We run game-themed evenings in halls and arcades, and our workshop builds the props itself. Guests keep asking to drive the scouting drone from the game. We need a hand-sized, two-wheeled remote control replica that they can drive, pick up and pass round.

It must be recognisable. The character is a round tube between two large wheels, each ringed by sixteen rollers slanted 40 degrees between white toothed edges. It has eight ribs under the belly, two dummy eyes, and six purple lamps on top with the middle place empty. Overall length is 2.2 times the wheels' height, and the body is just under 0.6 times as thick. Nothing trails behind it, and nothing may be added that shows. Guests expect the rollers to turn under a finger.

It drives on smooth, dry hall floors from a wireless game controller. The lamps answer our 38 kHz infrared handset and must stay bright as the batteries run down. Staff change batteries in poor light, so a cell put in backwards must do no harm. We expect to make the drone in small batches and have no money for tooling.

| Need | Target or limit |
|---|---|
| Yearly volume | 50 |
| Pocket in our transport case | 225 × 105 × 105 mm |
| Mass with batteries | 420 g at most |
| Supply | AA cells, 4.5 V |
| Speed on fresh cells | at least 0.7 m/s |
| Rest to full speed, body not going over | within 2.5 s |
| Stopping after a lost signal | within 1 m |
| Floor slope it starts on | 2 degrees |
| Hand leaning on the body, briefly | 100 N |
| Materials, bought parts and outside work | about €160 each |

---

**What guests and halls do to it**

Two cases size this robot. In driving, whatever torque turns the wheels also turns the body the other way, and nothing trails behind to stop it. In handling, somebody leans on the tube with 100 N. If the hand lands 45 mm off centre, the nearer wheel takes about 76 N, or 74 when both wheels touch the floor at their outer reach.

**A body that hangs**

A tail skid or a third wheel would take the reaction, but the character has neither. So the body becomes a pendulum, with its mass centre below the axle, and that lever is all the robot can drive with.

The three cells (69 g, on average 14 mm below the axle) give 0.010 N m of righting torque. Two keel weights of about 20 g each, 21 mm down, add 0.008. I estimate the whole body at 256 g with its mass centre 8 mm low: 0.256 × 9.81 × 0.008 = 0.020 N m. Without the keel, little would be left over the rollers' own resistance. Tungsten alloy in the same space would more than double the keel, but the cost aim keeps it mild steel.

**The cells set the scale**

Three AA cells end to end measure 151 mm, too long for a tube of the right proportions. Side by side on an arc they fit low in a 53 mm tube with a 1.4 mm wall. The middle cell hangs into the battery opening, 0.25 mm above the hatch. The motors lie on the axle line, higher than that cell, with the main board between them.

The character's proportions then give 92 mm wheels and 204 mm overall, which fits the case.

**How much torque may be used**

The wheel is not quite round. Its radius falls by 0.17 mm between one roller and the next. I estimate the lever for climbing out at 2.2 mm, so 3.6 N of weight asks for 0.008 N m. Reaching 0.79 m/s in 2 s takes 0.370 kg × 0.4 m/s² × 0.046 m = 0.007 N m. Together that is 0.015 N m, and the controller must hold the sum of both motors to that figure. The wheels' own inertia adds about 0.001, so the start must ramp more gently until the first roller is passed. At the cap the body leans 48 degrees when steady.

Each N20 gear motor is rated at 0.02 N m and stalls at 0.06, so the body is the limit and not the motor. Only a turn on the spot can use more, because the two reactions then cancel. The 100:1 gear gives 163 rpm, or 0.79 m/s. A 75:1 gear would give 1.05 m/s, and a 2 s stopping ramp would then overrun the metre allowed.

**Keeping the lean out of the gearbox**

The simple layout puts the wheel on the motor's 3 mm shaft. With 76 N at half the wheel's width, 14.2 mm, that shaft would see about 400 MPa even before its flat is cut.

Instead each wheel has a 6 mm aluminium stub axle in two 686 bearings, 15 mm apart. As the rollers pass, the floor contact wanders about 7 mm outboard of the wheel's middle. The outer bearing then takes about 200 N, against a static rating of about 440. The motor shaft slides in a D socket in the axle, so it gives torque and takes no thrust.

The bearings sit in a printed collar at each end of the tube. Seven ribs carry the load from the bearing boss to the collar's cone, about 15 mm deep at the boss. I estimate 20 MPa at their roots, against about 35 for printed ABS.

**Rollers that turn for a finger but not for the floor**

Rollers moulded fast to the wheel would steer well but fail the finger test. Free rollers would let the robot slide sideways, since two wheels with the same slant can't steer them. So each roller turns on a 2.5 mm rivet, and a 2.5 × 1 O-ring, squeezed 17%, drags on it. I expect about 9 N mm, which is 1.5 N at the crown. A wheel carries 1.8 N, so at a friction of 0.5 the floor can pull with only 0.9 N.

**Printing, with metal where it earns its place**

At 50 a year, a €3,000 mould would add €60 to each robot of the first year, for one shape alone. The body's shell, the cradle, and the wheels' drums, rims and rollers are therefore filament prints in ABS, about a sixth lighter than PLA. Printing asks for 45 degree slopes: the collar's cone, the hatch's ribs and saddles, and the backs of the tube's lugs. The bearing seats are reamed and the slanted rivet holes drilled in jigs.

The bezels are yellow PLA, so they need no paint. The lenses are black resin, for gloss. The lamp window is laser-cut acrylic and the contact plates are laser-cut brass, so neither needs a die. Axles, spacers and sleeves are turned, and the keel is milled from flat bar.

**Power, lamps and leads**

A step-up converter holds 5 V for the lamps as the cells fall from 4.5 to 3 V. A radio module takes the game controller, a gyro measures the body's swing, and an infrared receiver looks out through a light pipe beside the large eye. A Zener diode clamps the motor rail when somebody spins the wheels by hand.

Beside each plus contact, two ribs stand 0.6 mm proud of the plate and 7.3 mm apart. A 5 mm nub passes between them, and the flat end of a reversed cell can't reach the plate.

No wire crosses a turning joint. Four fingers of the main board bring four of its sockets toward the tube's mouths. At each mouth the motor has a two-way plug and its neighbour a three-way one, so they can't be swapped.

**Building it and getting back in**

The tube takes its inserts, lamp board, hood, eyes, switch and one keel weight. The cradle, with contacts and main board already on it, slides in from the left, and the second weight closes that end. Each collar is built up with bearings, axle and motor, held beside the tube while its lead is plugged in, and then screwed on. The wheels follow, one screw each, then the cells and the hatch.

Two screws open the battery bay. One screw frees a wheel, and two more behind it free the whole drive. A worn roller means drilling out its rivet.

**Check against the brief**

- Volume: nothing needs a mould or a die, but the printing hours for 50 a year must still be added up.
- Case: met, at 204 × 92 × 92 mm in a pocket of 225 × 105 × 105.
- Mass: met. My first estimate was 320 g. With every printed wall counted solid it comes to about 370 g, plus some 4 g of wire and paint. The 420 g limit leaves some 45 for the main board's electronics, not yet in the model.
- Supply: met, with three AA cells in series.
- Reversed cell: met by the ribs at all three plus contacts.
- Speed: 0.79 m/s expected on fresh cells, to be tested. It drops as they run down.
- Full speed within 2.5 s: to be tested. The ramp takes 2 s, and I expect the body to swing about 45 degrees.
- Stopping: 0.79 m on a 2 s ramp, plus the time to notice the lost signal, which must stay under 0.26 s. To be tested.
- Slope: the body's full righting torque would start it on 4 degrees. The 0.015 N m cap leaves 2.4, to be tested.
- Leaning hand: expected to hold, to be tested. The bearings and axles have margin: an axle sees about 90 MPa, against a yield of about 275. The roller rivets have less: 64 N over the 3.3 mm from the middle of the roller journal to the middle of the eye gives 138 MPa at 2.5 mm, against the aluminium's yield of about 190. A 2 mm rivet would see about 270. The drums' ribs and the rims' rivet eyes have yet to be calculated. The rollers' drag on the rivets must still be measured.
- Cost: not costed. Printing, laser cutting, steel keel weights and stock motors and bearings serve it. The parts list must be priced against €160 before release.
- Nothing added that shows: missed. The power switch, light pipe, hatch screws and wheel screws are visible. The switch must move under the hatch, the receiver must look out through an infrared-clear lens in the large eye, and the screws need covers in the colour around them, unless the buyer, still to be asked, lets them stay.

The weak spots follow from the missing tail. The robot climbs no rug or cable from rest. A start at 0.6 m/s² would ask for about 0.02 N m, over the cap, and swing the body past 60 degrees, where the controller lets go. It is also not built for a fall from a table. Guests pass it round, so this stays open: the buyer must name a drop height to size the wheels for.

design.py (build123d, millimetres) builds the pieces and their assembly, and ends with product, the parts list, where each made piece names the folder of its shop programs. Its other words: bodies: what moves as one, the first standing still; joins: how the copies of a body hold; joints: a tree, each at 0 in the pose drawn; holds_by: the pair that keeps a setting, or hand, or load; flexible: thin and springy; stops: copies that meet at the end of a range; rolls: how it runs on the floor; cables: drawn only; order: each copy with the way it comes from, and how far; show: about six seconds of the product at work; set: formed after fitting; along: threaded on before the wire is fixed; yearly: how many are made in a year; spec: the ratings, loads, sizes and flows of such a product; drives: what moves each axis. Part 1 of 2:

FILE: design.py
"""Remote control replica of a video game's scouting drone: a printed tube that hangs as a pendulum between two driven roller wheels."""

from math import cos, radians, sin, tan

from build123d import *


# Printed fits, on each side
PUSH = 0.1
SLIDE = 0.15
LEAD_IN = 0.4
SKIN = 0.9  # two beads

# Wheel
WHEEL_X = 87.8
WHEEL_W = 28.4
ROLLERS = 16
ROLLER_ORBIT = 40.1
ROLLER_SLANT = 40
ROLLER_D, ROLLER_END_D, ROLLER_L = 11.8, 7.8, 25
CROWN_L, CROWN_DROP = 19, 0.55
ROLLER_BORE, ROLLER_WALL, ROLLER_JOURNAL_L = 2.8, 1.1, 1.5
DRAG_CORD, DRAG_SEAT_D, DRAG_SEAT_L = 1, 4.15, 1.2  # O-ring 2.5 x 1, squeezed 17%
ROLLER_FLOAT, ROLLER_GAP = 0.2, 0.5
PIN_D, PIN_GRIP, PIN_HEAD_D, PIN_HEAD_H = 2.5, 30, 4.4, 1.5  # round head rivet, as set
PIN_HOLE = 2.6
TOOTH_TIP_R, TOOTH_TIP_ANGLE = 43, 8
TOOTH_ROOT_R, TOOTH_ROOT_ANGLE = 36.5, 12.5
RIM_T = 4.5
RIM_BAND_R = 35.2
TAB_TOP_T, TAB_ROOT_T, TAB_RISE, TAB_DROP, TAB_REACH = 1.5, 2.8, 3.6, 5, 4.2
TAB_TIP_R, TAB_BOSS_D, TAB_BOSS_H = 43.6, 7.6, 0.6
DRUM_D = 57.4
DRUM_BORE = DRUM_D - 2 * SKIN
DRUM_WEB, DRUM_RIBS, DRUM_RIB_H, DRUM_RIB_END = 0.8, 6, 11, 5
DRUM_KEYS, DRUM_KEY_W, DRUM_KEY_H, DRUM_KEY_END = 4, 2.4, 1, 12.6
HUB_D, HUB_SET_BACK = 14, 6
HUB_NECK_D, HUB_END_L = 10, 1.4
WHEEL_TURN = {"left": 12, "right": 1}
AXLE_Z = ROLLER_ORBIT + ROLLER_D / 2

# Tube, hatch and collars
TUBE_R, TUBE_L = 26.5, 127
TUBE_WALL = 1.4
BORE_R = TUBE_R - TUBE_WALL
SEAM = 0.5
RAIL_Y, RAIL_Z, RAIL_T = 23.3, 0.3, 1.4
BAY_W = 41
HATCH_T, HATCH_L, HATCH_HALF_ANGLE = 2, 126.4, 53
RIBS, RIB_PITCH, RIB_H, RIB_BASE, RIB_TIP = 8, 17.7, 1, 2.5, 0.6
HATCH_SCREW_X, HATCH_SEAT_Z, HATCH_BOSS_D = 2 * RIB_PITCH, -24, 6.4
HATCH_DRAW = 0.2  # the bosses end short of the inserts, so the screws clamp the tube between hatch and cradle
SADDLE_W, SADDLE_L = 3, 36
COLLAR_R, COLLAR_CONE, COLLAR_L = 33.5, 7.5, 9.1
COLLAR_PLATE, COLLAR_WALL = 0.75, 1.3
COLLAR_RIB_ROOT, COLLAR_RIB_H = 16, 5  # the ribs' depth at the boss, where they reach the inner bearing, and in the cone's wall
SPIGOT_L, SPIGOT_WALL, SPIGOT_ROOT = 6, 1.3, 0.8  # the spigot runs on at full thickness into the cone
LUG_R, LUG_ANGLE, LUG_D, LUG_L = 21.8, 26, 8, 6.5
COLLAR_SCREW_L, PILLAR_D = 12, (6, 8.6)
COLLAR_RIB_ANGLES = [180, *[k * a for k in (-1, 1) for a in (30, 90, 90 + LUG_ANGLE)]]  # four of them meet the posts and pillars
COLLAR_X = TUBE_L / 2 + COLLAR_L

EYE_ANGLE = 20
LARGE_EYE_X, LARGE_EYE_D, LARGE_LENS_D = -25, 13, 10.2
SMALL_EYE_X, SMALL_EYE_D, SMALL_LENS_D = 29, 10.4, 7.8
PUPIL_D, IRIS_D, IRIS_DEPTH = 5.5, 9.2, 0.8
EYE_FLOOR_R, EYE_PAD_R, EYE_PAD_H, EYE_DEPTH = 24.2, 23.2, 2, 4
SENSOR_X, SENSOR_HOLE = -14.5, 3.3
PIPE_D, PIPE_L, PIPE_HEAD_D, PIPE_HEAD_T, PIPE_SEAT_R = 2.8, 8, 3.2, 0.5, 25.4  # light pipe, sunk in the sensor hole

# Light bar
HOOD_L, HOOD_TOP, HOOD_FRONT, HOOD_BACK, HOOD_WALL, HOOD_CORNER = 73, 30.5, -2.6, 12, 1, 2
HOOD_ROOM_Y = 3.6
HOOD_HEEL_ANGLE = 24  # the back ends in a low step, not a feather edge
WINDOW_T, WINDOW_LEDGE = 1, 1
TENON_X, TENON_Y, TENON, TENON_Z = 30, 8.6, (4, 2.4), 23.4
LAMP_PITCH, LAMP_Y, LAMP_TIP_Z = 7.7, 1.5, 29
LAMP_XS = [k * LAMP_PITCH for k in (-3, -2, -1, 1, 2, 3)]
LAMP_D, LAMP_H, LAMP_LEADS = 5, 8.6, 2.54  # T-1 3/4 lamp
LAMP_BOARD_X, LAMP_BOARD_Y, LAMP_BOARD_TOP = (-35, 27.5), (-5.5, 11), 18.2
LAMP_SCREWS = [(k * LAMP_PITCH, 7.6) for k in (-2, 2)]
LAMP_SOCKET = (-28.5, LAMP_Y)

# Wheel drive
BEARING_BORE, BEARING_D, BEARING_W = 6, 13, 5  # ball bearing 686
SEAT_D, SEAT_FLOAT = BEARING_D + 0.05, 0.2  # reamed, with room for glue
JOURNAL_D = BEARING_BORE - 0.02
SPACER_D, SPACER_BORE, SPACER_L, SLEEVE_L = 8, 6.1, 2, 10  # the sleeve sets the bearings 15 apart
AXLE_L, AXLE_FLATS, AXLE_HEAD_L = 40, 5, 1
AXLE_SOCKET_D, AXLE_SOCKET_FLAT, AXLE_SOCKET_DEPTH, AXLE_RELIEF_D = 3.06, 1.04, 6.8, 1.5  # sliding fit on the N20's D shaft
AXLE_THREAD, AXLE_DRILLED, AXLE_CHAMFER = 8, 10, 0.3
MOTOR_W, MOTOR_H, MOTOR_L, GEARBOX_L = 12, 10, 24, 9  # N20 gear motor
MOTOR_BOSS_D, MOTOR_HOLES, SHAFT_D, SHAFT_L, SHAFT_FLAT = 4, 9, 3, 10, 1  # N20 face and D shaft
MOTOR_TAG_Y, MOTOR_TAG_L, MOTOR_GAP = 4, 2, 5.2
BOSS_D, BOSS_SHOULDER_D = 16.4, 11.6
CUP_FLOOR, CUP_SOCKET, CUP_WALL = 2.2, 2, 1
CUP_SCREW_Y, CUP_SCREW_L, POST_D = 12.6, 9.5, 5
CUP_FLOAT = 0.25  # the shaft lines the motor up before the cup's screws are tightened
WIRE_D, TIE_X, TIE_W, TIE_T, TIE_HEAD, TIED_Z = 1.1, 34.5, 2.5, 1, (4.5, 3.5, 4.5), 5.3
WHEEL_FACE_X = WHEEL_X - WHEEL_W / 2
OUTER_BEARING_X = WHEEL_FACE_X - SPACER_L - BEARING_W
INNER_BEARING_X = OUTER_BEARING_X - SLEEVE_L - BEARING_W
MOTOR_X = INNER_BEARING_X - MOTOR_GAP
AXLE_FLAT_Z = WHEEL_FACE_X - INNER_BEARING_X - 0.5
AXLE_RELIEF = (AXLE_RELIEF_D / 2 - AXLE_SOCKET_FLAT, 1.1)  # the socket's two corners

# Battery and boards
CELL_D, CELL_L, TROUGH_D = 14.3, 50.3, 15  # IEC LR6 (AA) cell, 14.5 x 50.5 at most
MIDDLE_CELL, SIDE_CELL = (0, -19.1), (13, -11.7)
SPRING_D, SPRING_WIRE, SPRING_FITTED, SPRING_FREE, SPRING_COILS = 5.5, 0.5, 6, 9.5, 4
PLATE_X = (CELL_L + SPRING_FITTED) / 2
PLATE_T, PLATE_SUNK, PAD_D, STRAP_W = 0.5, 0.1, 7, 5  # the plates lie just under the face of the end wall
WALL_X = PLATE_X - PLATE_SUNK
RAMP_R, RAMP_ANGLE = 22.8, 15  # lead-in for a cell's plus nub
GUARD_W, GUARD_H, GUARD_L, GUARD_RAMP = 1.4, 0.6, 7, 2  # ribs that let only the nub reach a plus contact
MARK_X, MARK_L, MARK_W, MARK_H = 6, 5, 1, 0.4  # polarity marks
TAG_Y, TAG_ROOT, TAG_W, TAG_TOP, TAG_HOLE_D, TAG_HOLE_Z, TAG_SLOT = 17.6, -5, 3, 3.6, 1.2, 2, 2.4
RIVET_D, RIVET_BORE, RIVET_HEAD, RIVET_HEAD_T = 2, 1.4, 3.2, 0.3  # tubular rivet
LINK_RIVET, TERMINAL_RIVET = (-SIDE_CELL[0] / 2, (MIDDLE_CELL[1] + SIDE_CELL[1]) / 2), (TAG_Y, TAG_ROOT)
CRADLE_R = BORE_R - SLIDE
CRADLE_END, CRADLE_DECK, CRADLE_WALL, CRADLE_RIB_X = 1.5, 0.8, 1.2, 11
CRADLE_X = PLATE_X + PLATE_T + CRADLE_END
CRADLE_SKIRT_Z, CHANNEL_W, CHANNEL_FLOOR_W, CHANNEL_DEPTH = -11, 14, 9, 6
POCKET = (7, 2.6, 2.8)  # for the leads under the board
INSERT_D, INSERT_L, INSERT_HOLE_L, INSERT_BOSS = 4, 4, 5.5, 9  # M3 heat-set insert
BOARD_T, BOARD_SIZE, BOARD_CORNER, BOARD_HOLE = 1, (45, 44), 1.5, 2.5
BOARD_SCREW_PITCH = (39, 38.4)
FINGER_X, FINGER_Y, FINGER_W, NOTCH_X = 39, 11.6, 8, 19.5  # four fingers of the board bring its sockets past the motors, near the tube's mouths
FINGERS = {"left motor": (-1, -1), "lamps": (-1, 1), "right motor": (1, -1), "switch": (1, 1)}
BATTERY_SOCKET = (15, -8)
PH_PITCH, PH_BODY, PH_OFFSET, PH_PIN_HOLE = 2, (5.9, 4.5, 6), 0.55, 0.75  # JST PH, 2 ways
PH_NOSE, PH_HEAD, PH_SIDE = (4.8, 3.4, 4.6), (5.8, 4.5, 2), (5.9, 7.6, 4.8)
PH_SIDE_MOUTH, PH_GRIP = 6.25, 0.06
TWO_WAY, THREE_WAY = ("battery", "left motor", "right motor"), ("lamp board", "lamps", "switch")  # so the two leads at each mouth of the tube can't be swapped
WAYS = {**dict.fromkeys(TWO_WAY, 2), **dict.fromkeys(THREE_WAY, 3)}
LAMP_WAYS, SWITCH_WAYS = (1, 3), (2, 3)  # the ways that are wired: either lead in the other's socket closes no circuit
SOCKETS = {name: (u * (FINGER_X - PH_SIDE_MOUTH), v * FINGER_Y, u * 90) for name, (u, v) in FINGERS.items()}
RECEIVER_Y, RECEIVER_BODY, RECEIVER_LENS_Z, RECEIVER_PITCH = -12.4, (5, 2.8, 7), 4.2, 2.54  # TSOP38238
LEAD_HOLE = 0.9
SWITCH_X, SWITCH_ANGLE, SWITCH_SEAT_R, SWITCH_PAD_R, SWITCH_WALL = 35, 145, 23.5, 17.3, 1
SWITCH_FLANGE, SWITCH_BODY, SWITCH_HOLES = (19.6, 5.8, 0.5), (10.8, 5.8, 5.5), 15  # slide switch SS-12F15
SWITCH_KNOB, SWITCH_TRAVEL, SWITCH_PINS, SWITCH_PIN_L = 3, 3, 3, 3
TAP_D, TAP_L, TAP_PILOT = 2.2, 6.5, 1.9  # ST2.2 tapping screw
M3_CLEAR, M3_CORE, M3_SINK = 3.4, 2.5, 6.8
HEAD_SUNK = 0.3
HATCH_HEAD_Z = -(TUBE_R + HATCH_T) + HEAD_SUNK
COLLAR_HEAD_Z = COLLAR_SCREW_L - COLLAR_L - INSERT_L

# The robot has no tail: cells, hatch and two keel weights bring the body's mass centre 8 below the axle, and that lever is all it drives with
WEIGHT_L, WEIGHT_W, WEIGHT_TOP = 17, 32, -18.4
WEIGHT_X = (TUBE_L - WEIGHT_L) / 2 - SPIGOT_L - 2 * SLIDE
WEIGHT_SINK = 4.8

UP = (Align.CENTER, Align.CENTER, Align.MIN)
DOWN = (Align.CENTER, Align.CENTER, Align.MAX)
ROLLER_SEAT = Pos(ROLLER_ORBIT, 0, 0) * Rot(ROLLER_SLANT, 0, 0)


def polar(r, angle):
    return r * cos(radians(angle)), r * sin(radians(angle))


def radial(x, angle, r):
    """A place on the tube, z outward; the angle counts up from the front."""
    return Pos(x, 0, 0) * Rot(90 - angle, 0, 0) * Pos(0, 0, r)


def lug_places():
    """Where a collar is screwed on, in the collar's own frame; x outward."""
    return [Rot(0, 0, k * (90 + LUG_ANGLE)) * Pos(LUG_R, 0, 0) for k in (-1, 1)]


def tube_lugs():
    return [Rot(0, 0, turn) * Pos(TUBE_L / 2, 0, 0) * Rot(0, 90, 0) * place for turn in (180, 0) for place in lug_places()]


def weight_screws():
    return [radial(x, -90, TUBE_R - HEAD_SUNK) for x in (-WEIGHT_X, WEIGHT_X)]


def hatch_bosses(grow=0):
    """The two cones by which the hatch centres itself in the tube."""
    with BuildPart() as cones:
        with Locations(*[(x, 0, HATCH_SEAT_Z - HATCH_DRAW + grow) for x in (-HATCH_SCREW_X, HATCH_SCREW_X)]):
            Cone(HATCH_BOSS_D / 2 + 3 + 2 * grow, HATCH_BOSS_D / 2 + grow, 3 + grow, align=DOWN)
    return cones.part


def bay_mouth(half):
    """The way in for the cells: at each end it narrows along a ramp to that half length."""
    flare = (TUBE_R + 1 - RAMP_R) * tan(radians(RAMP_ANGLE))
    with BuildPart() as mouth:
        with BuildSketch():
            Polygon((-half, RAMP_R), (half, RAMP_R), (half + flare, TUBE_R + 1), (-half - flare, TUBE_R + 1), align=None)
        revolve(axis=Axis.X)
        with Locations((0, 0, SIDE_CELL[1])):
            Box(TUBE_L, BAY_W, TUBE_R, align=DOWN, mode=Mode.INTERSECT)
    return mouth.part


def make_tube():
    # A lug for one collar screw, sloped behind so that it prints
    with BuildPart() as lug:
        Cylinder(LUG_D / 2, LUG_L + LUG_D, align=DOWN)
        with BuildSketch(Plane.XZ):
            Polygon((-LUG_D / 2, -LUG_L), (-LUG_D / 2, -LUG_L - LUG_D), (LUG_D / 2, -LUG_L - LUG_D), align=None)
        extrude(amount=LUG_D, both=True, mode=Mode.SUBTRACT)
    # What grows from the inside of the wall: pads behind the eyes and the sensor hole, posts for the lamp board, a seat for the switch
    eyes, seat = ((LARGE_EYE_X, LARGE_EYE_D), (SMALL_EYE_X, SMALL_EYE_D)), radial(SWITCH_X, SWITCH_ANGLE, 0)
    with BuildPart() as pads:
        for x, d in (*eyes, (SENSOR_X, SENSOR_HOLE)):
            with Locations(radial(x, EYE_ANGLE, EYE_PAD_R)):
                Cone(d / 2 + 0.6, d / 2 + 0.6 + EYE_PAD_H, EYE_PAD_H, align=UP)
        for x, y in LAMP_SCREWS:
            with BuildSketch(Plane.XZ.offset(-y)):
                Polygon((x - 2.5, LAMP_BOARD_TOP), (x + 2.5, LAMP_BOARD_TOP), (x + 2.5 + BORE_R - LAMP_BOARD_TOP, BORE_R), (x - 2.5, BORE_R), align=None)
            extrude(amount=2.3, both=True)
        half, root = SWITCH_FLANGE[0] / 2 + SWITCH_WALL, BORE_R + 0.3
        with BuildSketch(Plane(seat * Plane.XZ.location)):
            Polygon((-half, SWITCH_PAD_R), (half, SWITCH_PAD_R), (half + root - SWITCH_PAD_R, root), (-half, root), align=None)
        extrude(amount=SWITCH_FLANGE[1] / 2 + SWITCH_WALL + SLIDE, both=True)
        Cylinder(BORE_R + TUBE_WALL / 2, TUBE_L, rotation=(0, 90, 0), mode=Mode.INTERSECT)
    with BuildPart() as tube:
        with BuildSketch(Plane.YZ):
            Circle(TUBE_R)
            Circle(BORE_R, mode=Mode.SUBTRACT)
        extrude(amount=TUBE_L / 2, both=True)
        chamfer(tube.edges().filter_by(GeomType.CIRCLE).group_by(SortBy.RADIUS)[-1], SEAM)
        chamfer(tube.edges().filter_by(GeomType.CIRCLE).group_by(SortBy.RADIUS)[0], 0.3)
        add(pads.part)
        # Rails guide the cradle and clock the collars
        with BuildSketch(Plane.YZ):
            with Locations((0, RAIL_Z + RAIL_T / 2)):
                Rectangle(2 * BORE_R + TUBE_WALL, RAIL_T)
            Rectangle(2 * RAIL_Y, 2 * TUBE_R, mode=Mode.SUBTRACT)
        extrude(amount=TUBE_L / 2 - SEAM, both=True)
        # Battery opening, whose ends stand just ahead of the cradle's ramps, and the holes for hatch and weight screws, all under the hatch
        add(bay_mouth(WALL_X - SLIDE), mode=Mode.SUBTRACT)
        add(hatch_bosses(SLIDE), mode=Mode.SUBTRACT)
        with Locations(*weight_screws()):
            CounterSinkHole(M3_CLEAR / 2, M3_SINK / 2, 2 * TUBE_WALL, 90)
        # Eye pockets, and the sensor hole with a shoulder for the light pipe
        for x, d in eyes:
            with Locations(radial(x, EYE_ANGLE, EYE_FLOOR_R)):
                Cylinder(d / 2 + PUSH, EYE_DEPTH, align=UP, mode=Mode.SUBTRACT)
        with Locations(radial(SENSOR_X, EYE_ANGLE, TUBE_R)):
            CounterBoreHole(PIPE_D / 2 + PUSH / 2, SENSOR_HOLE / 2, TUBE_R - PIPE_SEAT_R, EYE_DEPTH)
        with Locations(*[(x, y, LAMP_BOARD_TOP) for x, y in LAMP_SCREWS]):
            Cylinder(TAP_PILOT / 2, TAP_L - BOARD_T + 0.6, align=UP, mode=Mode.SUBTRACT)
        # Lamp holes and mortises in the crown
        with BuildSketch(Plane.XY.offset(TUBE_R)):
            with Locations(*[(x, LAMP_Y) for x in LAMP_XS]):
                Circle(LAMP_D / 2 + SLIDE + PUSH)
            with Locations((-TENON_X, TENON_Y), (TENON_X, TENON_Y)):
                Rectangle(TENON[0] + 2 * PUSH, TENON[1] + 2 * PUSH)
        extrude(amount=-4, mode=Mode.SUBTRACT)
        # The power switch is sunk in the rear wall: its knob ends flush with the tube
        with Locations(seat * Pos(0, 0, SWITCH_SEAT_R)):
            Box(SWITCH_FLANGE[0] + 2 * SLIDE, SWITCH_FLANGE[1] + 2 * SLIDE, TAP_L, align=UP, mode=Mode.SUBTRACT)
            Box(SWITCH_BODY[0] + 2 * SLIDE, SWITCH_BODY[1] + 2 * SLIDE, TAP_L, align=DOWN, mode=Mode.SUBTRACT)
            with GridLocations(SWITCH_HOLES, 0, 2, 1):
                Hole(TAP_PILOT / 2, TAP_L)
        # Lugs with inserts for the collars' screws
        with Locations(*tube_lugs()):
            add(lug.part)
            Cylinder(INSERT_D / 2, INSERT_HOLE_L, align=DOWN, mode=Mode.SUBTRACT)
    return tube.part


def make_hatch():
    outer = TUBE_R + HATCH_T
    with BuildPart() as hatch:
        with BuildSketch(Plane.XY.rotated((-90 - HATCH_HALF_ANGLE, 0, 0))):
            with Locations((0, TUBE_R + HATCH_T / 2)):
                Rectangle(HATCH_L, HATCH_T)
            with Locations((0, outer)), GridLocations(RIB_PITCH, 0, RIBS, 1):
                Polygon((-RIB_BASE / 2, 0), (RIB_BASE / 2, 0), (RIB_TIP / 2, RIB_H), (-RIB_TIP / 2, RIB_H), align=None)
        revolve(axis=Axis.X, revolution_arc=2 * HATCH_HALF_ANGLE)
        # Saddles under the side cells
        low, high = -TUBE_R + 2.4, SIDE_CELL[1] - CELL_D / 2 - SLIDE
        for y in (-SIDE_CELL[0], SIDE_CELL[0]):
            with BuildSketch(Plane.XZ.offset(-y)):
                with Locations((0, low)):
                    Trapezoid(SADDLE_L, high - low, 45, align=(Align.CENTER, Align.MIN))
            extrude(amount=SADDLE_W / 2, both=True)
        # Screw bosses
        add(hatch_bosses())
        with Locations(*[Pos(x, 0, HATCH_HEAD_Z) * Rot(180, 0, 0) for x in (-HATCH_SCREW_X, HATCH_SCREW_X)]):
            CounterSinkHole(M3_CLEAR / 2, M3_SINK / 2, 6, 90)
    return hatch.part


def make_collar():
    """Axis z, outward; z = 0 is the face toward the wheel."""
    spigot_r = BORE_R - SLIDE
    inner_r = spigot_r - SPIGOT_WALL
    end = -COLLAR_L - SPIGOT_L
    lip = COLLAR_CONE - COLLAR_L
    room_r = COLLAR_R - COLLAR_WALL
    boss_end = INNER_BEARING_X - COLLAR_X
    post_end = MOTOR_X + CUP_FLOOR - COLLAR_X
    with BuildPart() as collar:
        with BuildSketch(Plane.XZ):
            Polygon((0, 0), (0, -COLLAR_PLATE), (room_r - COLLAR_WALL, -COLLAR_PLATE), (room_r - COLLAR_WALL, -COLLAR_PLATE - 1.4),
                    (inner_r, SPIGOT_ROOT - COLLAR_L), (inner_r, end), (spigot_r - LEAD_IN, end), (spigot_r, end + LEAD_IN), (spigot_r, -COLLAR_L),
                    (TUBE_R - SEAM, -COLLAR_L), (COLLAR_R, lip), (COLLAR_R, -LEAD_IN), (COLLAR_R - LEAD_IN, 0), align=None)
        revolve(axis=Axis.Z)
        # Bearing boss, ribs and the posts for the motor cup
        Cylinder(BOSS_D / 2, -boss_end, align=DOWN)
        chamfer(collar.edges().filter_by(GeomType.CIRCLE).filter_by_position(Axis.Z, boss_end, boss_end), LEAD_IN)
        for angle in COLLAR_RIB_ANGLES:
            with BuildSketch(Plane.XZ.rotated((0, 0, angle))):
                Polygon((BEARING_D / 2, -COLLAR_PLATE / 2), (BEARING_D / 2, -COLLAR_RIB_ROOT), (room_r - lip - COLLAR_RIB_H, -COLLAR_RIB_H),
                        (room_r + 0.8, -COLLAR_PLATE / 2), align=None)
            extrude(amount=SKIN / 2, both=True)
        with GridLocations(0, 2 * CUP_SCREW_Y, 1, 2):
            Cylinder(POST_D / 2, -post_end, align=DOWN)
        with Locations(Pos(0, 0, post_end) * Rot(180, 0, 0)), GridLocations(0, 2 * CUP_SCREW_Y, 1, 2):
            Hole(TAP_PILOT / 2, CUP_SCREW_L - 1)
        # Two seats for 686 bearings: the inner one stops on the shoulder, the outer one on the sleeve, clear of a 45 degree cone
        seat_r, shoulder, cone = SEAT_D / 2, INNER_BEARING_X + BEARING_W - COLLAR_X, OUTER_BEARING_X + 0.3 - SEAT_FLOAT - COLLAR_X
        with BuildSketch(Plane.XZ):
            Polygon((0, 0), (0, boss_end), (seat_r + LEAD_IN, boss_end), (seat_r, boss_end + LEAD_IN), (seat_r, shoulder),
                    (BOSS_SHOULDER_D / 2, shoulder), (BOSS_SHOULDER_D / 2, cone - 0.8), (seat_r, cone),
                    (seat_r, -LEAD_IN), (seat_r + LEAD_IN, 0), align=None)
        revolve(axis=Axis.Z, mode=Mode.SUBTRACT)
        # Notches for the tube's rails and lugs
        with Locations((SLIDE - RAIL_Z, 0, -COLLAR_L)), GridLocations(0, 2 * spigot_r, 1, 2):
            Box(LUG_D, 6, SPIGOT_L, align=(Align.MAX, Align.CENTER, Align.MAX), mode=Mode.SUBTRACT)
        with Locations(*lug_places()):
            with Locations((0, 0, -COLLAR_L)):
                Box(LUG_D + 4 * SLIDE, LUG_D + 4 * SLIDE, SPIGOT_L, align=DOWN, mode=Mode.SUBTRACT)
            # Pillars for the two screws, whose heads lie behind the wheel
            Cone(PILLAR_D[0] / 2, PILLAR_D[1] / 2, COLLAR_L, align=DOWN)
            with Locations((0, 0, COLLAR_HEAD_Z)):
                CounterSinkHole(M3_CLEAR / 2, M3_SINK / 2, COLLAR_L, 90)
    return collar.part


def make_light_hood():
    back_z = (TUBE_R**2 - HOOD_BACK**2) ** 0.5
    arc_r = (HOOD_BACK**2 + (HOOD_TOP - back_z) ** 2) / (2 * (HOOD_TOP - back_z))
    centre = HOOD_TOP - arc_r
    with BuildPart() as hood:
        with BuildSketch(Plane.YZ):
            with Locations((0, centre)):
                Circle(arc_r)
                Rectangle(arc_r, arc_r, align=(Align.MIN, Align.MIN), mode=Mode.INTERSECT)
                Rectangle(-HOOD_FRONT, arc_r, align=(Align.MAX, Align.MIN))
        extrude(amount=HOOD_L / 2, both=True)
        ends = hood.faces().filter_by(Axis.X).edges()
        fillet([e for e in ends if e.center().Z > centre + arc_r * 0.6 and e.center().Y > HOOD_FRONT + 0.1], HOOD_CORNER)
        # Rebate for the window, and the room over the lamps
        with BuildSketch(Plane.XZ.offset(-HOOD_FRONT)):
            with Locations((0, HOOD_TOP - HOOD_WALL)):
                RectangleRounded(HOOD_L - 2 * HOOD_WALL, arc_r, HOOD_CORNER - HOOD_WALL, align=(Align.CENTER, Align.MAX))
        extrude(amount=-WINDOW_T - PUSH, mode=Mode.SUBTRACT)
        with BuildSketch(Plane.YZ):
            roof = HOOD_TOP - HOOD_WALL
            Polygon((HOOD_FRONT, back_z), (HOOD_ROOM_Y + roof - 0.5 - back_z, back_z), (HOOD_ROOM_Y, roof - 0.5), (0, roof), (HOOD_FRONT, roof), align=None)
        extrude(amount=HOOD_L / 2 - HOOD_WALL - WINDOW_LEDGE, both=True, mode=Mode.SUBTRACT)
        Cylinder(TUBE_R, TUBE_L, rotation=(0, 90, 0), mode=Mode.SUBTRACT)
        split(bisect_by=Plane.XZ.rotated((-HOOD_HEEL_ANGLE, 0, 0)), keep=Keep.TOP)
        # Tenons into the crown
        with Locations((-TENON_X, TENON_Y, TENON_Z), (TENON_X, TENON_Y, TENON_Z)):
            Box(*TENON, 2.4, align=UP)
    return hood.part


WINDOW_SIZE = (HOOD_L - 2 * HOOD_WALL - 4 * PUSH, HOOD_TOP - HOOD_WALL - TUBE_R - 2 * PUSH)


def make_light_window():
    with BuildPart() as window:
        with BuildSketch() as pane:
            Rectangle(*WINDOW_SIZE, align=(Align.CENTER, Align.MIN))
            fillet(pane.vertices().group_by(Axis.Y)[-1], HOOD_CORNER - HOOD_WALL)
        extrude(amount=WINDOW_T)
    return window.part


def eye_piece(d, bore=0):
    """A disc or ring that stands on the pocket's floor and is flush with the tube."""
    with BuildPart() as piece:
        with BuildSketch():
            Circle(d / 2)
            if bore:
                Circle(bore / 2, mode=Mode.SUBTRACT)
        extrude(amount=EYE_DEPTH)
        with Locations((0, 0, -EYE_FLOOR_R)):
            Cylinder(TUBE_R, 2 * d, rotation=(0, 90, 0), mode=Mode.INTERSECT)
    return piece.part


def make_large_bezel():
    return eye_piece(LARGE_EYE_D, LARGE_LENS_D + 2 * PUSH)


def make_small_bezel():
    return eye_piece(SMALL_EYE_D, SMALL_LENS_D + 2 * PUSH)


def make_large_lens():
    top = TUBE_R - EYE_FLOOR_R
    with BuildPart() as lens:
        add(eye_piece(LARGE_LENS_D))
        with Locations((0, 0, top - IRIS_DEPTH)):
            Cone(IRIS_D / 2 - IRIS_DEPTH / 2, IRIS_D / 2, IRIS_DEPTH + 0.1, align=UP, mode=Mode.SUBTRACT)
            Cylinder(PUPIL_D / 2, IRIS_DEPTH - 0.2, align=UP)
        chamfer(lens.edges().filter_by(GeomType.CIRCLE).filter_by_position(Axis.Z, top - 0.21, top - 0.19), 0.3)
    return lens.part


def make_small_lens():
    return eye_piece(SMALL_LENS_D)


def drum_keys(grow=0):
    """Keys on the drum: their sloped ends stop the rims, and they set the offset of the teeth."""
    r = DRUM_D / 2
    with BuildPart() as keys:
        for k in range(DRUM_KEYS):
            with BuildSketch(Plane.XZ.rotated((0, 0, k * 360 / DRUM_KEYS))):
                top = DRUM_KEY_H + grow
                Polygon((r - 0.4, -DRUM_KEY_END - 0.4), (r + top, -DRUM_KEY_END + top), (r + top, DRUM_KEY_END - top), (r - 0.4, DRUM_KEY_END + 0.4), align=None)
            extrude(amount=DRUM_KEY_W / 2 + grow, both=True)
    return keys.part


def make_drum():
    """Axis z, outward; z = 0 is the wheel's middle."""
    face = -WHEEL_W / 2
    hub_top = WHEEL_W / 2 - HUB_SET_BACK
    bore_end = INNER_BEARING_X + AXLE_L + 0.5 - WHEEL_X
    with BuildPart() as drum:
        Cylinder(DRUM_D / 2, WHEEL_W)
        chamfer(drum.edges().filter_by(GeomType.CIRCLE), 0.3)
        with Locations((0, 0, face + DRUM_WEB)):
            Cylinder(DRUM_BORE / 2, WHEEL_W, align=UP, mode=Mode.SUBTRACT)
        # Hub: a slim neck that flares to its end
        with BuildSketch(Plane.XZ):
            neck_r, end_r = HUB_NECK_D / 2, HUB_D / 2
            Polygon((0, face), (neck_r, face), (neck_r, hub_top - HUB_END_L - end_r + neck_r), (end_r, hub_top - HUB_END_L),
                    (end_r, hub_top - LEAD_IN), (end_r - LEAD_IN, hub_top), (0, hub_top), align=None)
        revolve(axis=Axis.Z)
        for k in range(DRUM_RIBS):
            with BuildSketch(Plane.XZ.rotated((0, 0, k * 360 / DRUM_RIBS))):
                foot, tip_r = face + DRUM_WEB / 2, DRUM_BORE / 2 + 0.3
                Polygon((neck_r - 1, foot), (tip_r, foot), (tip_r, face + DRUM_RIB_END), (neck_r - 1, face + DRUM_RIB_H), align=None)
            extrude(amount=SKIN / 2, both=True)
        add(drum_keys())
        # Bore with two flats for the stub axle
        with BuildSketch(Plane.XY.offset(face)):
            Circle(BEARING_BORE / 2 + PUSH)
            Rectangle(2 * BEARING_BORE, AXLE_FLATS + 2 * PUSH, mode=Mode.INTERSECT)
        extrude(amount=bore_end - face, mode=Mode.SUBTRACT)
        with Locations((0, 0, bore_end)):
            Cone(AXLE_FLATS / 2 + PUSH, M3_CLEAR / 2, 1, align=UP, mode=Mode.SUBTRACT)
        with Locations((0, 0, face)):
            Cone(BEARING_BORE / 2 + 0.3, AXLE_FLATS / 2, 0.8, align=UP, mode=Mode.SUBTRACT)
        Cylinder(M3_CLEAR / 2, WHEEL_W, mode=Mode.SUBTRACT)
    return drum.part


def barrel(grow=0):
    """The roller's outer shape, on the z axis."""
    with BuildPart() as solid:
        with BuildSketch(Plane.XZ):
            with BuildLine():
                r, end_r, half = ROLLER_D / 2 + grow, ROLLER_END_D / 2 + grow, ROLLER_L / 2
                crown = ThreePointArc((r - CROWN_DROP, -CROWN_L / 2), (r, 0), (r - CROWN_DROP, CROWN_L / 2))
                TangentArc(crown @ 1, (end_r, half), tangent=crown % 1)
                TangentArc(crown @ 0, (end_r, -half), tangent=-(crown % 0))
                Polyline((end_r, half), (0, half), (0, -half), (end_r, -half))
            make_face()
        revolve(axis=Axis.Z)
    return solid.part


def make_roller():
    half, bore_r = ROLLER_L / 2, ROLLER_BORE / 2
    # Hollow between its two journals: the roof prints unsupported, and the floor guides the rivet
    with BuildPart() as hollow:
        with BuildSketch(Plane.XZ):
            floor, roof, reach = ROLLER_JOURNAL_L - half, half - DRAG_SEAT_L - ROLLER_JOURNAL_L, ROLLER_D / 2
            Polygon((0, floor), (bore_r, floor), (bore_r + reach, floor + reach / 2), (bore_r + reach, roof - reach), (bore_r, roof), (0, roof), align=None)
        revolve(axis=Axis.Z)
        add(barrel(-ROLLER_WALL), mode=Mode.INTERSECT)
    with BuildPart() as roller:
        add(barrel())
        add(hollow.part, mode=Mode.SUBTRACT)
        # Bore, and the seat of the drag ring
        with Locations((0, 0, half)):
            CounterBoreHole(bore_r, DRAG_SEAT_D / 2, DRAG_SEAT_L, ROLLER_L)
        chamfer(roller.edges().filter_by_position(Axis.Z, half, half).sort_by(SortBy.RADIUS)[0], 0.2)
    return roller.part


TAB_FACE = ROLLER_L / 2 + ROLLER_FLOAT + TAB_BOSS_H


def make_rim():
    """Axis z; z = 0 is the wheel's middle, and the flat face looks toward -z."""
    face, step = -WHEEL_W / 2, 360 / ROLLERS
    seats = [Rot(0, 0, k * step) * ROLLER_SEAT for k in range(ROLLERS)]
    # One wedge-shaped tab, square to its roller
    with BuildPart() as tab:
        with BuildSketch(Plane(ROLLER_SEAT * Plane.XZ.location).offset(-TAB_REACH)):
            Polygon((TAB_RISE, -TAB_FACE), (-TAB_DROP, -TAB_FACE), (-TAB_DROP, -TAB_FACE - TAB_ROOT_T), (TAB_RISE, -TAB_FACE - TAB_TOP_T), align=None)
        extrude(amount=3 * TAB_REACH)
        with Locations((0, 0, face)):
            Cylinder(TAB_TIP_R, WHEEL_W, align=UP, mode=Mode.INTERSECT)
    # The room that one roller turns in
    with BuildPart() as room:
        add(barrel(ROLLER_GAP))
        with Locations((0, 0, -ROLLER_L / 2)):
            Cylinder(ROLLER_END_D / 2 + ROLLER_GAP, ROLLER_FLOAT, align=DOWN)
    with BuildPart() as rim:
        with BuildSketch(Plane.XY.offset(face)):
            Polygon(*[polar(r, a + k * step) for k in range(ROLLERS)
                      for r, a in ((TOOTH_TIP_R, TOOTH_TIP_ANGLE), (TOOTH_ROOT_R, TOOTH_ROOT_ANGLE))], align=None)
        extrude(amount=RIM_T)
        with BuildSketch(Plane.XY.offset(face + SKIN)):
            Circle(RIM_BAND_R)
            Circle(DRUM_D / 2 + PUSH + SKIN, mode=Mode.SUBTRACT)
        extrude(amount=RIM_T, mode=Mode.SUBTRACT)
        with Locations(*seats):
            add(room.part, mode=Mode.SUBTRACT)
        with PolarLocations(0, ROLLERS):
            add(tab.part)
        with Locations(*[seat * Pos(0, 0, -TAB_FACE + TAB_BOSS_H) for seat in seats]):
            Cylinder(TAB_BOSS_D / 2, TAB_BOSS_H + 0.4, align=DOWN)
            Hole(PIN_HOLE / 2, 2 * TAB_ROOT_T)
        # Square seats for the rivets' heads
        with Locations(*[seat * Pos(0, 0, -PIN_GRIP / 2) for seat in seats]):
            Cylinder(PIN_HEAD_D / 2 + PUSH, 2 * TAB_ROOT_T, align=DOWN, mode=Mode.SUBTRACT)
        Cylinder(DRUM_D / 2 + PUSH, 2 * WHEEL_W, mode=Mode.SUBTRACT)
        add(drum_keys(PUSH), mode=Mode.SUBTRACT)
    return rim.part


def drilled(d, depth):
    """A blind hole from z = 0 down, with the drill's point."""
    with BuildPart() as hole:
        with BuildSketch(Plane.XZ):
            Polygon((0, 0), (0, -depth - 0.3 * d), (d / 2, -depth), (d / 2, 0), align=None)
        revolve(axis=Axis.Z)
    return hole.part


def make_stub_axle():
    """Axis z, outward; z = 0 is the shoulder for the inner bearing."""
    r, head_r, c = JOURNAL_D / 2, SPACER_D / 2, AXLE_CHAMFER
    with BuildPart() as axle:
        with BuildSketch(Plane.XZ):
            Polygon((0, -AXLE_HEAD_L), (head_r - c, -AXLE_HEAD_L), (head_r, c - AXLE_HEAD_L), (head_r, 0),
                    (r, 0), (r, AXLE_L - c), (r - c, AXLE_L), (0, AXLE_L), align=None)
        revolve(axis=Axis.Z)
        with Locations((0, 0, AXLE_FLAT_Z)), GridLocations(0, AXLE_FLATS + 2, 1, 2):
            Box(2 * BEARING_BORE, 2, AXLE_L, align=UP, mode=Mode.SUBTRACT)
        with Locations((0, 0, AXLE_L)):
            add(drilled(M3_CORE, AXLE_DRILLED), mode=Mode.SUBTRACT)
            Cylinder(3 / 2, AXLE_THREAD, align=DOWN, mode=Mode.SUBTRACT)
        # The motor's D shaft slides in this socket: it gives torque, and takes no thrust from the wheel
        with BuildSketch(Plane.XY.offset(-AXLE_HEAD_L)):
            Circle(AXLE_SOCKET_D / 2)
            with Locations((-AXLE_SOCKET_FLAT, 0)):
                Rectangle(AXLE_SOCKET_D, AXLE_SOCKET_D, align=(Align.MAX, Align.CENTER), mode=Mode.SUBTRACT)
            with Locations((AXLE_RELIEF[0], 0)):
                SlotCenterToCenter(2 * AXLE_RELIEF[1], AXLE_RELIEF_D, rotation=90)
        extrude(amount=AXLE_SOCKET_DEPTH, mode=Mode.SUBTRACT)
        with Locations((0, 0, -AXLE_HEAD_L)):
            Cone(AXLE_SOCKET_D / 2 + c, 0, AXLE_SOCKET_D / 2 + c, align=UP, mode=Mode.SUBTRACT)
    return axle.part


def distance_ring(length):
    with BuildPart() as spacer:
        Cylinder(SPACER_D / 2, length, align=UP)
        Cylinder(SPACER_BORE / 2, length, align=UP, mode=Mode.SUBTRACT)
    return spacer.part


def make_spacer():
    return distance_ring(SPACER_L)


def make_sleeve():
    return distance_ring(SLEEVE_L)


def make_motor_cup():
    """Axis z, outward; z = 0 is the face for the motor. It pilots on the collar's boss, and stops on its posts."""
    socket_r, top = BOSS_D / 2 + CUP_FLOAT, MOTOR_GAP + CUP_SOCKET
    with BuildPart() as cup:
        Cylinder(socket_r + CUP_WALL, top, align=UP)
        with BuildSketch():
            SlotCenterToCenter(2 * CUP_SCREW_Y, POST_D + 1, rotation=90)
        extrude(amount=CUP_FLOOR)
        with Locations((0, 0, top)):
            CounterSinkHole(socket_r, socket_r + 0.3, top - CUP_FLOOR, 90)
        # N20 face: pilot for its boss and two M1.6 screws
        Hole(MOTOR_BOSS_D / 2 + PUSH, 2 * CUP_FLOOR)
        with GridLocations(0, MOTOR_HOLES, 1, 2):
            Hole(2 / 2, 2 * CUP_FLOOR)
        with GridLocations(0, 2 * CUP_SCREW_Y, 1, 2):
            Hole(TAP_D / 2 + CUP_FLOAT, 2 * CUP_FLOOR)
    return cup.part


def link_outline(grow=0):
    """Joins the middle cell to a side cell; x, y of the sketch are the cradle's y, z."""
    pads = (MIDDLE_CELL, (-SIDE_CELL[0], SIDE_CELL[1]))
    with BuildSketch() as outline:
        SlotArc(Edge.make_line(*pads), STRAP_W + 2 * grow)
        with Locations(*pads):
            Circle(PAD_D / 2 + grow)
    return outline.sketch


def terminal_outline(grow=0):
    """From a side cell to a solder tag above the deck."""
    with BuildSketch() as outline:
        SlotArc(Edge.make_line(SIDE_CELL, TERMINAL_RIVET), STRAP_W + 2 * grow)
        with Locations(SIDE_CELL):
            Circle(PAD_D / 2 + grow)
        with Locations(TERMINAL_RIVET):
            Rectangle(TAG_W + 2 * grow, TAG_TOP - TAG_ROOT, align=(Align.CENTER, Align.MIN))
    return outline.sketch


def make_link_plate():
    with BuildPart() as plate:
        extrude(link_outline(), amount=PLATE_T)
        with Locations(LINK_RIVET):
            Hole(RIVET_D / 2 + PUSH)
    return plate.part


def make_terminal_plate():
    with BuildPart() as plate:
        extrude(terminal_outline(), amount=PLATE_T)
        with Locations(TERMINAL_RIVET):
            Hole(RIVET_D / 2 + PUSH)
        with Locations((TAG_Y, TAG_HOLE_Z)):
            Hole(TAG_HOLE_D / 2)
    return plate.part


def make_cell_spring():
    with BuildPart() as spring:
        Cylinder(SPRING_D / 2, SPRING_FITTED, align=UP)
        Cylinder(SPRING_D / 2 - SPRING_WIRE, SPRING_FITTED, align=UP, mode=Mode.SUBTRACT)
    return spring.part


CELLS = [(-SIDE_CELL[0], SIDE_CELL[1], 1), (*MIDDLE_CELL, -1), (*SIDE_CELL, 1)]  # y, z, and the end at which the plus pole lies


def make_cradle():
    """The deck for the board is at z = 0; the bay opens downward. It lies on the floor of the tube's bore."""
    back, leads = PLATE_X + PLATE_T, (BATTERY_SOCKET, (SENSOR_X, RECEIVER_Y))
    pockets = link_outline(SLIDE), terminal_outline(SLIDE)
    # The hollow under the deck leaves two skirts, two ribs that seat the cells, and bosses for the board's screws and leads
    with BuildPart() as hollow:
        Cylinder(CRADLE_R - CRADLE_WALL, 2 * WALL_X, rotation=(0, 90, 0))
        split(bisect_by=Plane.XY.offset(-CRADLE_DECK), keep=Keep.BOTTOM)
        with GridLocations(2 * CRADLE_RIB_X, 0, 2, 1):
            Box(CRADLE_WALL, 2 * TUBE_R, TUBE_R, align=DOWN, mode=Mode.SUBTRACT)
        with GridLocations(BOARD_SCREW_PITCH[0], BOARD_SCREW_PITCH[1] + POST_D / 2, 2, 2):
            Box(POST_D, 1.5 * POST_D, TAP_L + 1, align=DOWN, mode=Mode.SUBTRACT)
        with Locations(*leads):
            Box(POCKET[0] + 2 * SKIN, POCKET[1] + 2 * SKIN, POCKET[2] + CRADLE_DECK, align=DOWN, mode=Mode.SUBTRACT)
    with BuildPart() as cradle:
        with BuildSketch(Plane.YZ):
            with Locations((0, CRADLE_R - BORE_R)):
                Circle(CRADLE_R)
            Rectangle(2 * TUBE_R, TUBE_R, align=(Align.CENTER, Align.MIN), mode=Mode.SUBTRACT)
        extrude(amount=CRADLE_X, both=True)
        chamfer([e for e in cradle.edges().filter_by(GeomType.CIRCLE)], LEAD_IN)
        # Bosses for the hatch inserts
        with BuildSketch(Plane.XZ):
            far = HATCH_SCREW_X + INSERT_BOSS / 2
            Polygon((back, HATCH_SEAT_Z), (far, HATCH_SEAT_Z), (far, HATCH_SEAT_Z + 3), (back, HATCH_SEAT_Z + 3 + far - back), align=None)
            mirror(about=Plane.YZ)
        extrude(amount=INSERT_BOSS / 2 - 0.5, both=True)
        with Locations((0, 0, HATCH_SEAT_Z)), GridLocations(2 * HATCH_SCREW_X, 0, 2, 1):
            Cylinder(INSERT_D / 2, INSERT_HOLE_L, align=UP, mode=Mode.SUBTRACT)
        # Troughs, and the ramps that lead a cell's nub onto its plate
        with BuildSketch(Plane.YZ):
            with Locations(*[(y, z) for y, z, _ in CELLS]):
                Circle(TROUGH_D / 2)
                Rectangle(TROUGH_D, TUBE_R, align=(Align.CENTER, Align.MAX))
            with Locations((-TUBE_R, CRADLE_SKIRT_Z), (TUBE_R, CRADLE_SKIRT_Z)):
                Rectangle(TUBE_R, TUBE_R, align=(Align.CENTER, Align.MAX))
        extrude(amount=WALL_X, both=True, mode=Mode.SUBTRACT)
        add(hollow.part, mode=Mode.SUBTRACT)
        add(bay_mouth(WALL_X), mode=Mode.SUBTRACT)
        # Beside each plus contact two ribs hold off the flat end of a reversed cell; the deck is marked + and -
        for y, z, plus in CELLS:
            wall, crest, top, foot = plus * WALL_X, plus * (PLATE_X - GUARD_H), z + GUARD_L / 2, z - GUARD_L / 2
            for side in (-1, 1):
                with BuildSketch(Plane.XZ.offset(-y - side * (PAD_D / 2 + SLIDE + GUARD_W / 2))):
                    Polygon((wall, top), (crest, top - GUARD_H), (crest, foot + GUARD_RAMP), (wall, foot), (plus * back, foot), (plus * back, top), align=None)
                extrude(amount=GUARD_W / 2, both=True)
            with BuildSketch(Plane.XY.offset(-CRADLE_DECK)):
                with Locations((-MARK_X, y), (MARK_X, y)):
                    Rectangle(MARK_L, MARK_W)
                with Locations((plus * MARK_X, y)):
                    Rectangle(MARK_W, MARK_L)
            extrude(amount=-MARK_H)
        for turn in (0, 180):
            end = Plane.YZ.rotated((0, 0, turn))
            # Notch for the motor
            with BuildSketch(end.offset(NOTCH_X)):
                w, floor = CHANNEL_W / 2, CHANNEL_FLOOR_W / 2
                Polygon((-w, 0), (-w, -CHANNEL_DEPTH / 2), (-floor, -CHANNEL_DEPTH), (floor, -CHANNEL_DEPTH), (w, -CHANNEL_DEPTH / 2), (w, 0), align=None)
            extrude(amount=CRADLE_X - NOTCH_X, mode=Mode.SUBTRACT)
            # Pockets and rivet holes for the contact plates, and a slot in the deck for the tag
            with BuildSketch(end.offset(back)):
                add(pockets)
            extrude(amount=-PLATE_T - GUARD_H, mode=Mode.SUBTRACT)
            with BuildSketch(end.offset(back)):
                with Locations((TAG_Y, 0)):
                    Rectangle(TAG_W + 2 * SLIDE, 2 * CRADLE_DECK)
            extrude(amount=-TAG_SLOT, mode=Mode.SUBTRACT)
            with BuildSketch(end.offset(back)):
                with Locations(LINK_RIVET, TERMINAL_RIVET):
                    Circle(RIVET_D / 2 + SLIDE)
            extrude(amount=CRADLE_END, mode=Mode.SUBTRACT)
        with Locations(*leads):
            Box(*POCKET, align=DOWN, mode=Mode.SUBTRACT)
        with GridLocations(*BOARD_SCREW_PITCH, 2, 2):
            add(drilled(TAP_PILOT, TAP_L - BOARD_T + 0.1), mode=Mode.SUBTRACT)
    return cradle.part

def make_keel_weight():
    """It lies in the tube's bore, whose axis is x; the weights also stop the cradle's ends."""
    with BuildPart() as weight:
        with BuildSketch(Plane.YZ):
            Circle(BORE_R)
            with Locations((0, WEIGHT_TOP)):
                Rectangle(WEIGHT_W, BORE_R, align=(Align.CENTER, Align.MAX), mode=Mode.INTERSECT)
        extrude(amount=WEIGHT_L / 2, both=True)
        with Locations(radial(0, -90, BORE_R)):
            CounterSinkHole(3 / 2, WEIGHT_SINK / 2, BORE_R, 90)
    return weight.part


def board_corners():
    """The main board's outline: a notch for each motor, between two fingers."""
    x, y, inner, outer = BOARD_SIZE[0] / 2, BOARD_SIZE[1] / 2, FINGER_Y - FINGER_W / 2, FINGER_Y + FINGER_W / 2
    quarter = [(NOTCH_X, inner), (FINGER_X, inner), (FINGER_X, outer), (x, outer), (x, y)]
    half = [(u, -v) for u, v in reversed(quarter)] + quarter
    return half + [(-u, -v) for u, v in half]


def make_main_board():
    with BuildPart() as board:
        with BuildSketch() as outline:
            Polygon(*board_corners(), align=None)
            fillet(outline.vertices(), BOARD_CORNER)
            with GridLocations(*BOARD_SCREW_PITCH, 2, 2):
                Circle(BOARD_HOLE / 2, mode=Mode.SUBTRACT)
            for name, (x, y, turn) in {"battery": (*BATTERY_SOCKET, 0), **SOCKETS}.items():
                with Locations(Pos(x, y) * Rot(0, 0, turn)), GridLocations(PH_PITCH, 0, WAYS[name], 1):
                    Circle(PH_PIN_HOLE / 2, mode=Mode.SUBTRACT)
            with Locations((SENSOR_X, RECEIVER_Y)), GridLocations(RECEIVER_PITCH, 0, 3, 1):
                Circle(LEAD_HOLE / 2, mode=Mode.SUBTRACT)
        extrude(amount=BOARD_T)
    return board.part


def make_lamp_board():
    with BuildPart() as board:
        with BuildSketch():
            with Locations((LAMP_BOARD_X[0], LAMP_BOARD_Y[0])):
                RectangleRounded(LAMP_BOARD_X[1] - LAMP_BOARD_X[0], LAMP_BOARD_Y[1] - LAMP_BOARD_Y[0], BOARD_CORNER, align=Align.MIN)
            with Locations(*LAMP_SCREWS):
                Circle(BOARD_HOLE / 2, mode=Mode.SUBTRACT)
            with Locations(*[(x, LAMP_Y) for x in LAMP_XS]), GridLocations(LAMP_LEADS, 0, 2, 1):
                Circle(LEAD_HOLE / 2, mode=Mode.SUBTRACT)
            with Locations(LAMP_SOCKET), GridLocations(0, PH_PITCH, 1, WAYS["lamp board"]):
                Circle(PH_PIN_HOLE / 2, mode=Mode.SUBTRACT)
        extrude(amount=BOARD_T)
    return board.part


# Bought parts


def make_gear_motor():
    with BuildPart() as motor:
        with BuildSketch():
            Circle(MOTOR_W / 2)
            Rectangle(MOTOR_H, MOTOR_W + 1, mode=Mode.INTERSECT)
        extrude(amount=-MOTOR_L)
        Box(MOTOR_H, MOTOR_W, GEARBOX_L, align=DOWN)
        Cylinder(MOTOR_BOSS_D / 2, 0.7, align=UP)
        with Locations((0, 0, -MOTOR_L)):
            Cylinder(5 / 2, 1, align=DOWN)
            with GridLocations(0, 2 * MOTOR_TAG_Y, 1, 2):
                Box(1.5, 0.4, MOTOR_TAG_L, align=DOWN)
        Hole(SHAFT_D / 2 + 0.02, GEARBOX_L - 2)
        with GridLocations(0, MOTOR_HOLES, 1, 2):
            Hole(1.6 / 2, 3)
    return motor.part


def make_motor_shaft():
    with BuildPart() as shaft:
        with Locations((0, 0, SHAFT_L)):
            Cylinder(SHAFT_D / 2, SHAFT_L + GEARBOX_L - 2, align=DOWN)
        with Locations((-SHAFT_FLAT - 1, 0, 2)):
            Box(2, SHAFT_D, SHAFT_L, align=UP, mode=Mode.SUBTRACT)
    return shaft.part


def ring(bore, d, edge):
    with BuildPart() as race:
        Cylinder(d / 2, BEARING_W, align=UP)
        Cylinder(bore / 2, BEARING_W, align=UP, mode=Mode.SUBTRACT)
        chamfer(race.edges().filter_by(GeomType.CIRCLE).group_by(SortBy.RADIUS)[edge], 0.3)
    return race.part


def make_inner_ring():
    return ring(BEARING_BORE, 8.2, 0)


def make_outer_ring():
    return ring(8.5, BEARING_D, -1)


def screw(d, length, head, tip, recess, cross=False):
    """A screw from the (r, z) corners of its head; recess is (size, depth) of the socket or cross."""
    top = max(z for _, z in head)
    with BuildPart() as part:
        with BuildSketch(Plane.XZ):
            Polygon((0, top), (0, -length), (tip[0], -length), (d / 2, tip[1] - length), *head, align=None)
        revolve(axis=Axis.Z)
        with BuildSketch(Plane.XY.offset(top)):
            if cross:
                Rectangle(recess[0], recess[0] / 4)
                Rectangle(recess[0] / 4, recess[0])
            else:
                RegularPolygon(recess[0] / 2, 6, major_radius=False)
        extrude(amount=-recess[1], mode=Mode.SUBTRACT)
    return part.part


def make_wheel_screw():
    return screw(3, 10, [(1.5, 0), (2.85, 0), (2.85, 0.3), (2.55, 0.75), (1.95, 1.3), (1.25, 1.65)], (1.15, 0.35), (2, 1.1))


def make_sunk_screw(length):
    return screw(3, length, [(1.5, -1.86), (3.36, 0)], (1.2, 0.3), (2, 1.2))


def make_motor_screw():
    return screw(1.6, 4, [(0.8, 0), (1.6, 0), (1.6, 0.6), (1, 1.3)], (0.6, 0.2), (1.6, 0.7), cross=True)


def make_tapping_screw(length):
    return screw(TAP_D, length, [(1.1, 0), (2.1, 0), (2.1, 1.05), (1.4, 1.8)], (0.2, 1.75), (2, 0.9), cross=True)


def make_roller_pin():
    """A round head rivet as set; z = 0 is the underside of its made head."""
    r, head_r = PIN_D / 2, PIN_HEAD_D / 2
    dome = (head_r**2 + PIN_HEAD_H**2) / (2 * PIN_HEAD_H)
    with BuildPart() as pin:
        with BuildSketch(Plane.XZ):
            with BuildLine():
                RadiusArc((0, PIN_HEAD_H), (head_r, 0), dome)
                Polyline((head_r, 0), (r, 0), (r, -PIN_GRIP), (head_r, -PIN_GRIP))
                RadiusArc((head_r, -PIN_GRIP), (0, -PIN_GRIP - PIN_HEAD_H), dome)
                Line((0, -PIN_GRIP - PIN_HEAD_H), (0, PIN_HEAD_H))
            make_face()
        revolve(axis=Axis.Z)
    return pin.part


def make_drag_ring():
    with BuildPart() as ring:
        Torus((PIN_D + DRAG_CORD) / 2, DRAG_CORD / 2)
    return ring.part


def make_light_pipe():
    """z = 0 is the underside of its head."""
    with BuildPart() as pipe:
        Cylinder(PIPE_D / 2, PIPE_L, align=DOWN)
        chamfer(pipe.edges().group_by(Axis.Z)[0], 0.2)
        Cylinder(PIPE_HEAD_D / 2, PIPE_HEAD_T, align=UP)
    return pipe.part


def make_rivet():
    """A tubular rivet as set; z = 0 is the face of the contact plate."""
    grip = PLATE_T + CRADLE_END
    with BuildPart() as rivet:
        with BuildSketch(Plane.XZ):
            bore, r, head = RIVET_BORE / 2, RIVET_D / 2, RIVET_HEAD / 2
            Polygon((bore, -RIVET_HEAD_T), (head, -RIVET_HEAD_T), (head, 0), (r, 0), (r, grip), (head, grip),
                    (head, grip + RIVET_HEAD_T), (bore, grip + RIVET_HEAD_T), align=None)
        revolve(axis=Axis.Z)
    return rivet.part


def make_cable_tie():
    """Drawn tight round the motor's can and its two leads, in the motor's frame."""
    with BuildSketch() as bundle:
        Circle(MOTOR_W / 2)
        Rectangle(MOTOR_H, MOTOR_W + 1, mode=Mode.INTERSECT)
        Rectangle(TIED_Z + WIRE_D / 2, 2 * MOTOR_TAG_Y + WIRE_D, align=(Align.MAX, Align.CENTER))
    with BuildPart() as tie:
        with BuildSketch():
            offset(bundle.sketch, TIE_T)
        extrude(amount=TIE_W / 2, both=True)
        with Locations((MOTOR_H / 2, 0, 0)):
            Box(TIE_HEAD[1], TIE_HEAD[0], TIE_HEAD[2], align=(Align.MIN, Align.CENTER, Align.CENTER))
        extrude(bundle.sketch, amount=TIE_W, both=True, mode=Mode.SUBTRACT)
    return tie.part


def make_insert():
    with BuildPart() as insert:
        Cylinder(INSERT_D / 2, INSERT_L, align=DOWN)
        Cylinder(3 / 2, INSERT_L, align=DOWN, mode=Mode.SUBTRACT)
    return insert.part


def make_cell():
    with BuildPart() as cell:
        Cylinder(CELL_D / 2, CELL_L - 1.2, align=UP)
        chamfer(cell.edges().filter_by(GeomType.CIRCLE), 0.4)
        Cylinder(5.1 / 2, CELL_L, align=UP)
    return cell.part


def make_lamp():
    with BuildPart() as lamp:
        Cylinder(LAMP_D / 2, LAMP_H - LAMP_D / 2, align=UP)
        with Locations((0, 0, LAMP_H - LAMP_D / 2)):
            Sphere(LAMP_D / 2)
        Cylinder(5.8 / 2, 1, align=UP)
        with GridLocations(LAMP_LEADS, 0, 2, 1):
            Box(0.5, 0.5, 4, align=DOWN)
    return lamp.part


def make_receiver():
    with BuildPart() as receiver:
        Box(*RECEIVER_BODY, align=UP)
        with Locations((0, -RECEIVER_BODY[1] / 2, RECEIVER_LENS_Z)):
            Sphere(2)
        with GridLocations(RECEIVER_PITCH, 0, 3, 1):
            Box(0.5, 0.4, 3.4, align=DOWN)
    return receiver.part


def ph_size(size, ways):
    """A PH housing is one pitch wider for each way beyond two."""
    return size[0] + (ways - 2) * PH_PITCH, *size[1:]


def plug_nose(ways, grip=0):
    """The keyed nose of a PH plug, or the room for it, which grips its ends; z = 0 is the socket's mouth."""
    with BuildPart() as nose:
        Box(ph_size(PH_NOSE, ways)[0] - grip, PH_NOSE[1], PH_NOSE[2], align=DOWN)
        with Locations((0, PH_NOSE[1] / 2, 0)):
            Box(1 + grip, 1 + 4 * grip, PH_NOSE[2], align=DOWN)
    return nose.part


def make_plug(ways):
    with BuildPart() as plug:
        add(plug_nose(ways))
        Box(*ph_size(PH_HEAD, ways), align=UP)
        with Locations((0, 0, PH_HEAD[2])), GridLocations(PH_PITCH, 0, ways, 1):
            Hole(1.4 / 2, 1.5)
    return plug.part


def make_socket():
    with BuildPart() as socket:
        with Locations((0, -PH_OFFSET, 0)):
            Box(*PH_BODY, align=UP)
        with Locations((0, -PH_OFFSET, PH_BODY[2])):
            add(plug_nose(2, PH_GRIP), mode=Mode.SUBTRACT)
        with GridLocations(PH_PITCH, 0, 2, 1):
            Box(0.5, 0.5, 3.4, align=DOWN)
    return socket.part


SIDE_MOUTH = Pos(0, -PH_SIDE_MOUTH, PH_SIDE[2] / 2) * Rot(90, 0, 0)


def make_side_socket(ways):
    with BuildPart() as socket:
        with Locations((0, PH_SIDE[1] / 2 - PH_SIDE_MOUTH, 0)):
            Box(*ph_size(PH_SIDE, ways), align=UP)
        with Locations(SIDE_MOUTH):
            add(plug_nose(ways, PH_GRIP), mode=Mode.SUBTRACT)
        with GridLocations(PH_PITCH, 0, ways, 1):
            Box(0.5, 0.5, 3.4, align=DOWN)
    return socket.part


def make_switch():
    with BuildPart() as switch:
        Box(*SWITCH_FLANGE, align=UP)
        Box(*SWITCH_BODY, align=DOWN)
        with GridLocations(SWITCH_HOLES, 0, 2, 1):
            Hole(2.4 / 2, 1)
        with Locations((0, 0, -SWITCH_BODY[2])), GridLocations(SWITCH_PINS, 0, 3, 1):
            Box(0.5, 1.5, SWITCH_PIN_L, align=DOWN)
        Box(SWITCH_KNOB + SWITCH_TRAVEL, SWITCH_KNOB + 0.1, 2, mode=Mode.SUBTRACT)
        Box(SWITCH_KNOB + SWITCH_TRAVEL + 3, SWITCH_KNOB + 1.6, 2.05, align=DOWN, mode=Mode.SUBTRACT)
    return switch.part


def make_switch_slider():
    with BuildPart() as slider:
        Box(SWITCH_KNOB + 3, SWITCH_KNOB + 1.5, 2, align=DOWN)
        Box(SWITCH_KNOB, SWITCH_KNOB, SWITCH_KNOB, align=UP)
        chamfer(slider.edges().group_by(Axis.Z)[-1], 0.3)
    return slider.part


# Places
SIDES = {"left": 180, "right": 0}
BODY = Pos(0, 0, AXLE_Z)
FLIP = Rot(180, 0, 0)


def on_axle(side, x):
    """On the axle line, x from the middle, z outward."""
    return BODY * Rot(0, 0, SIDES[side]) * Pos(x, 0, 0) * Rot(0, 90, 0)


def wheel(side):
    return on_axle(side, WHEEL_X) * Rot(0, 0, WHEEL_TURN[side] * (1 if side == "left" else -1))


def turning(side, x):
    return wheel(side) * Pos(0, 0, x - WHEEL_X)


def roller_seat(side, k):
    return wheel(side) * Rot(0, 0, k * 360 / ROLLERS) * ROLLER_SEAT


def contact(turn):
    return BODY * Rot(0, 0, turn) * Plane.YZ.offset(PLATE_X).location


def cell_seat(y, z, plus):
    """At the plate that carries the cell's spring, z toward its plus end."""
    return BODY * Pos(-plus * PLATE_X, y, z) * Rot(0, 90 * plus, 0)


CELL_SEATS = [cell_seat(*cell) for cell in CELLS]
ROLLER_SEATS = [roller_seat(side, k) for side in SIDES for k in range(ROLLERS)]
LAMP_BOARD_SEAT = BODY * Pos(0, 0, LAMP_BOARD_TOP - BOARD_T)
BATTERY_SOCKET_SEAT = BODY * Pos(*BATTERY_SOCKET, BOARD_T)
SIDE_SOCKET_SEATS = {"lamp board": LAMP_BOARD_SEAT * Pos(*LAMP_SOCKET) * Rot(0, 0, 90) * FLIP,
                     **{name: BODY * Pos(x, y, BOARD_T) * Rot(0, 0, turn) for name, (x, y, turn) in SOCKETS.items()}}
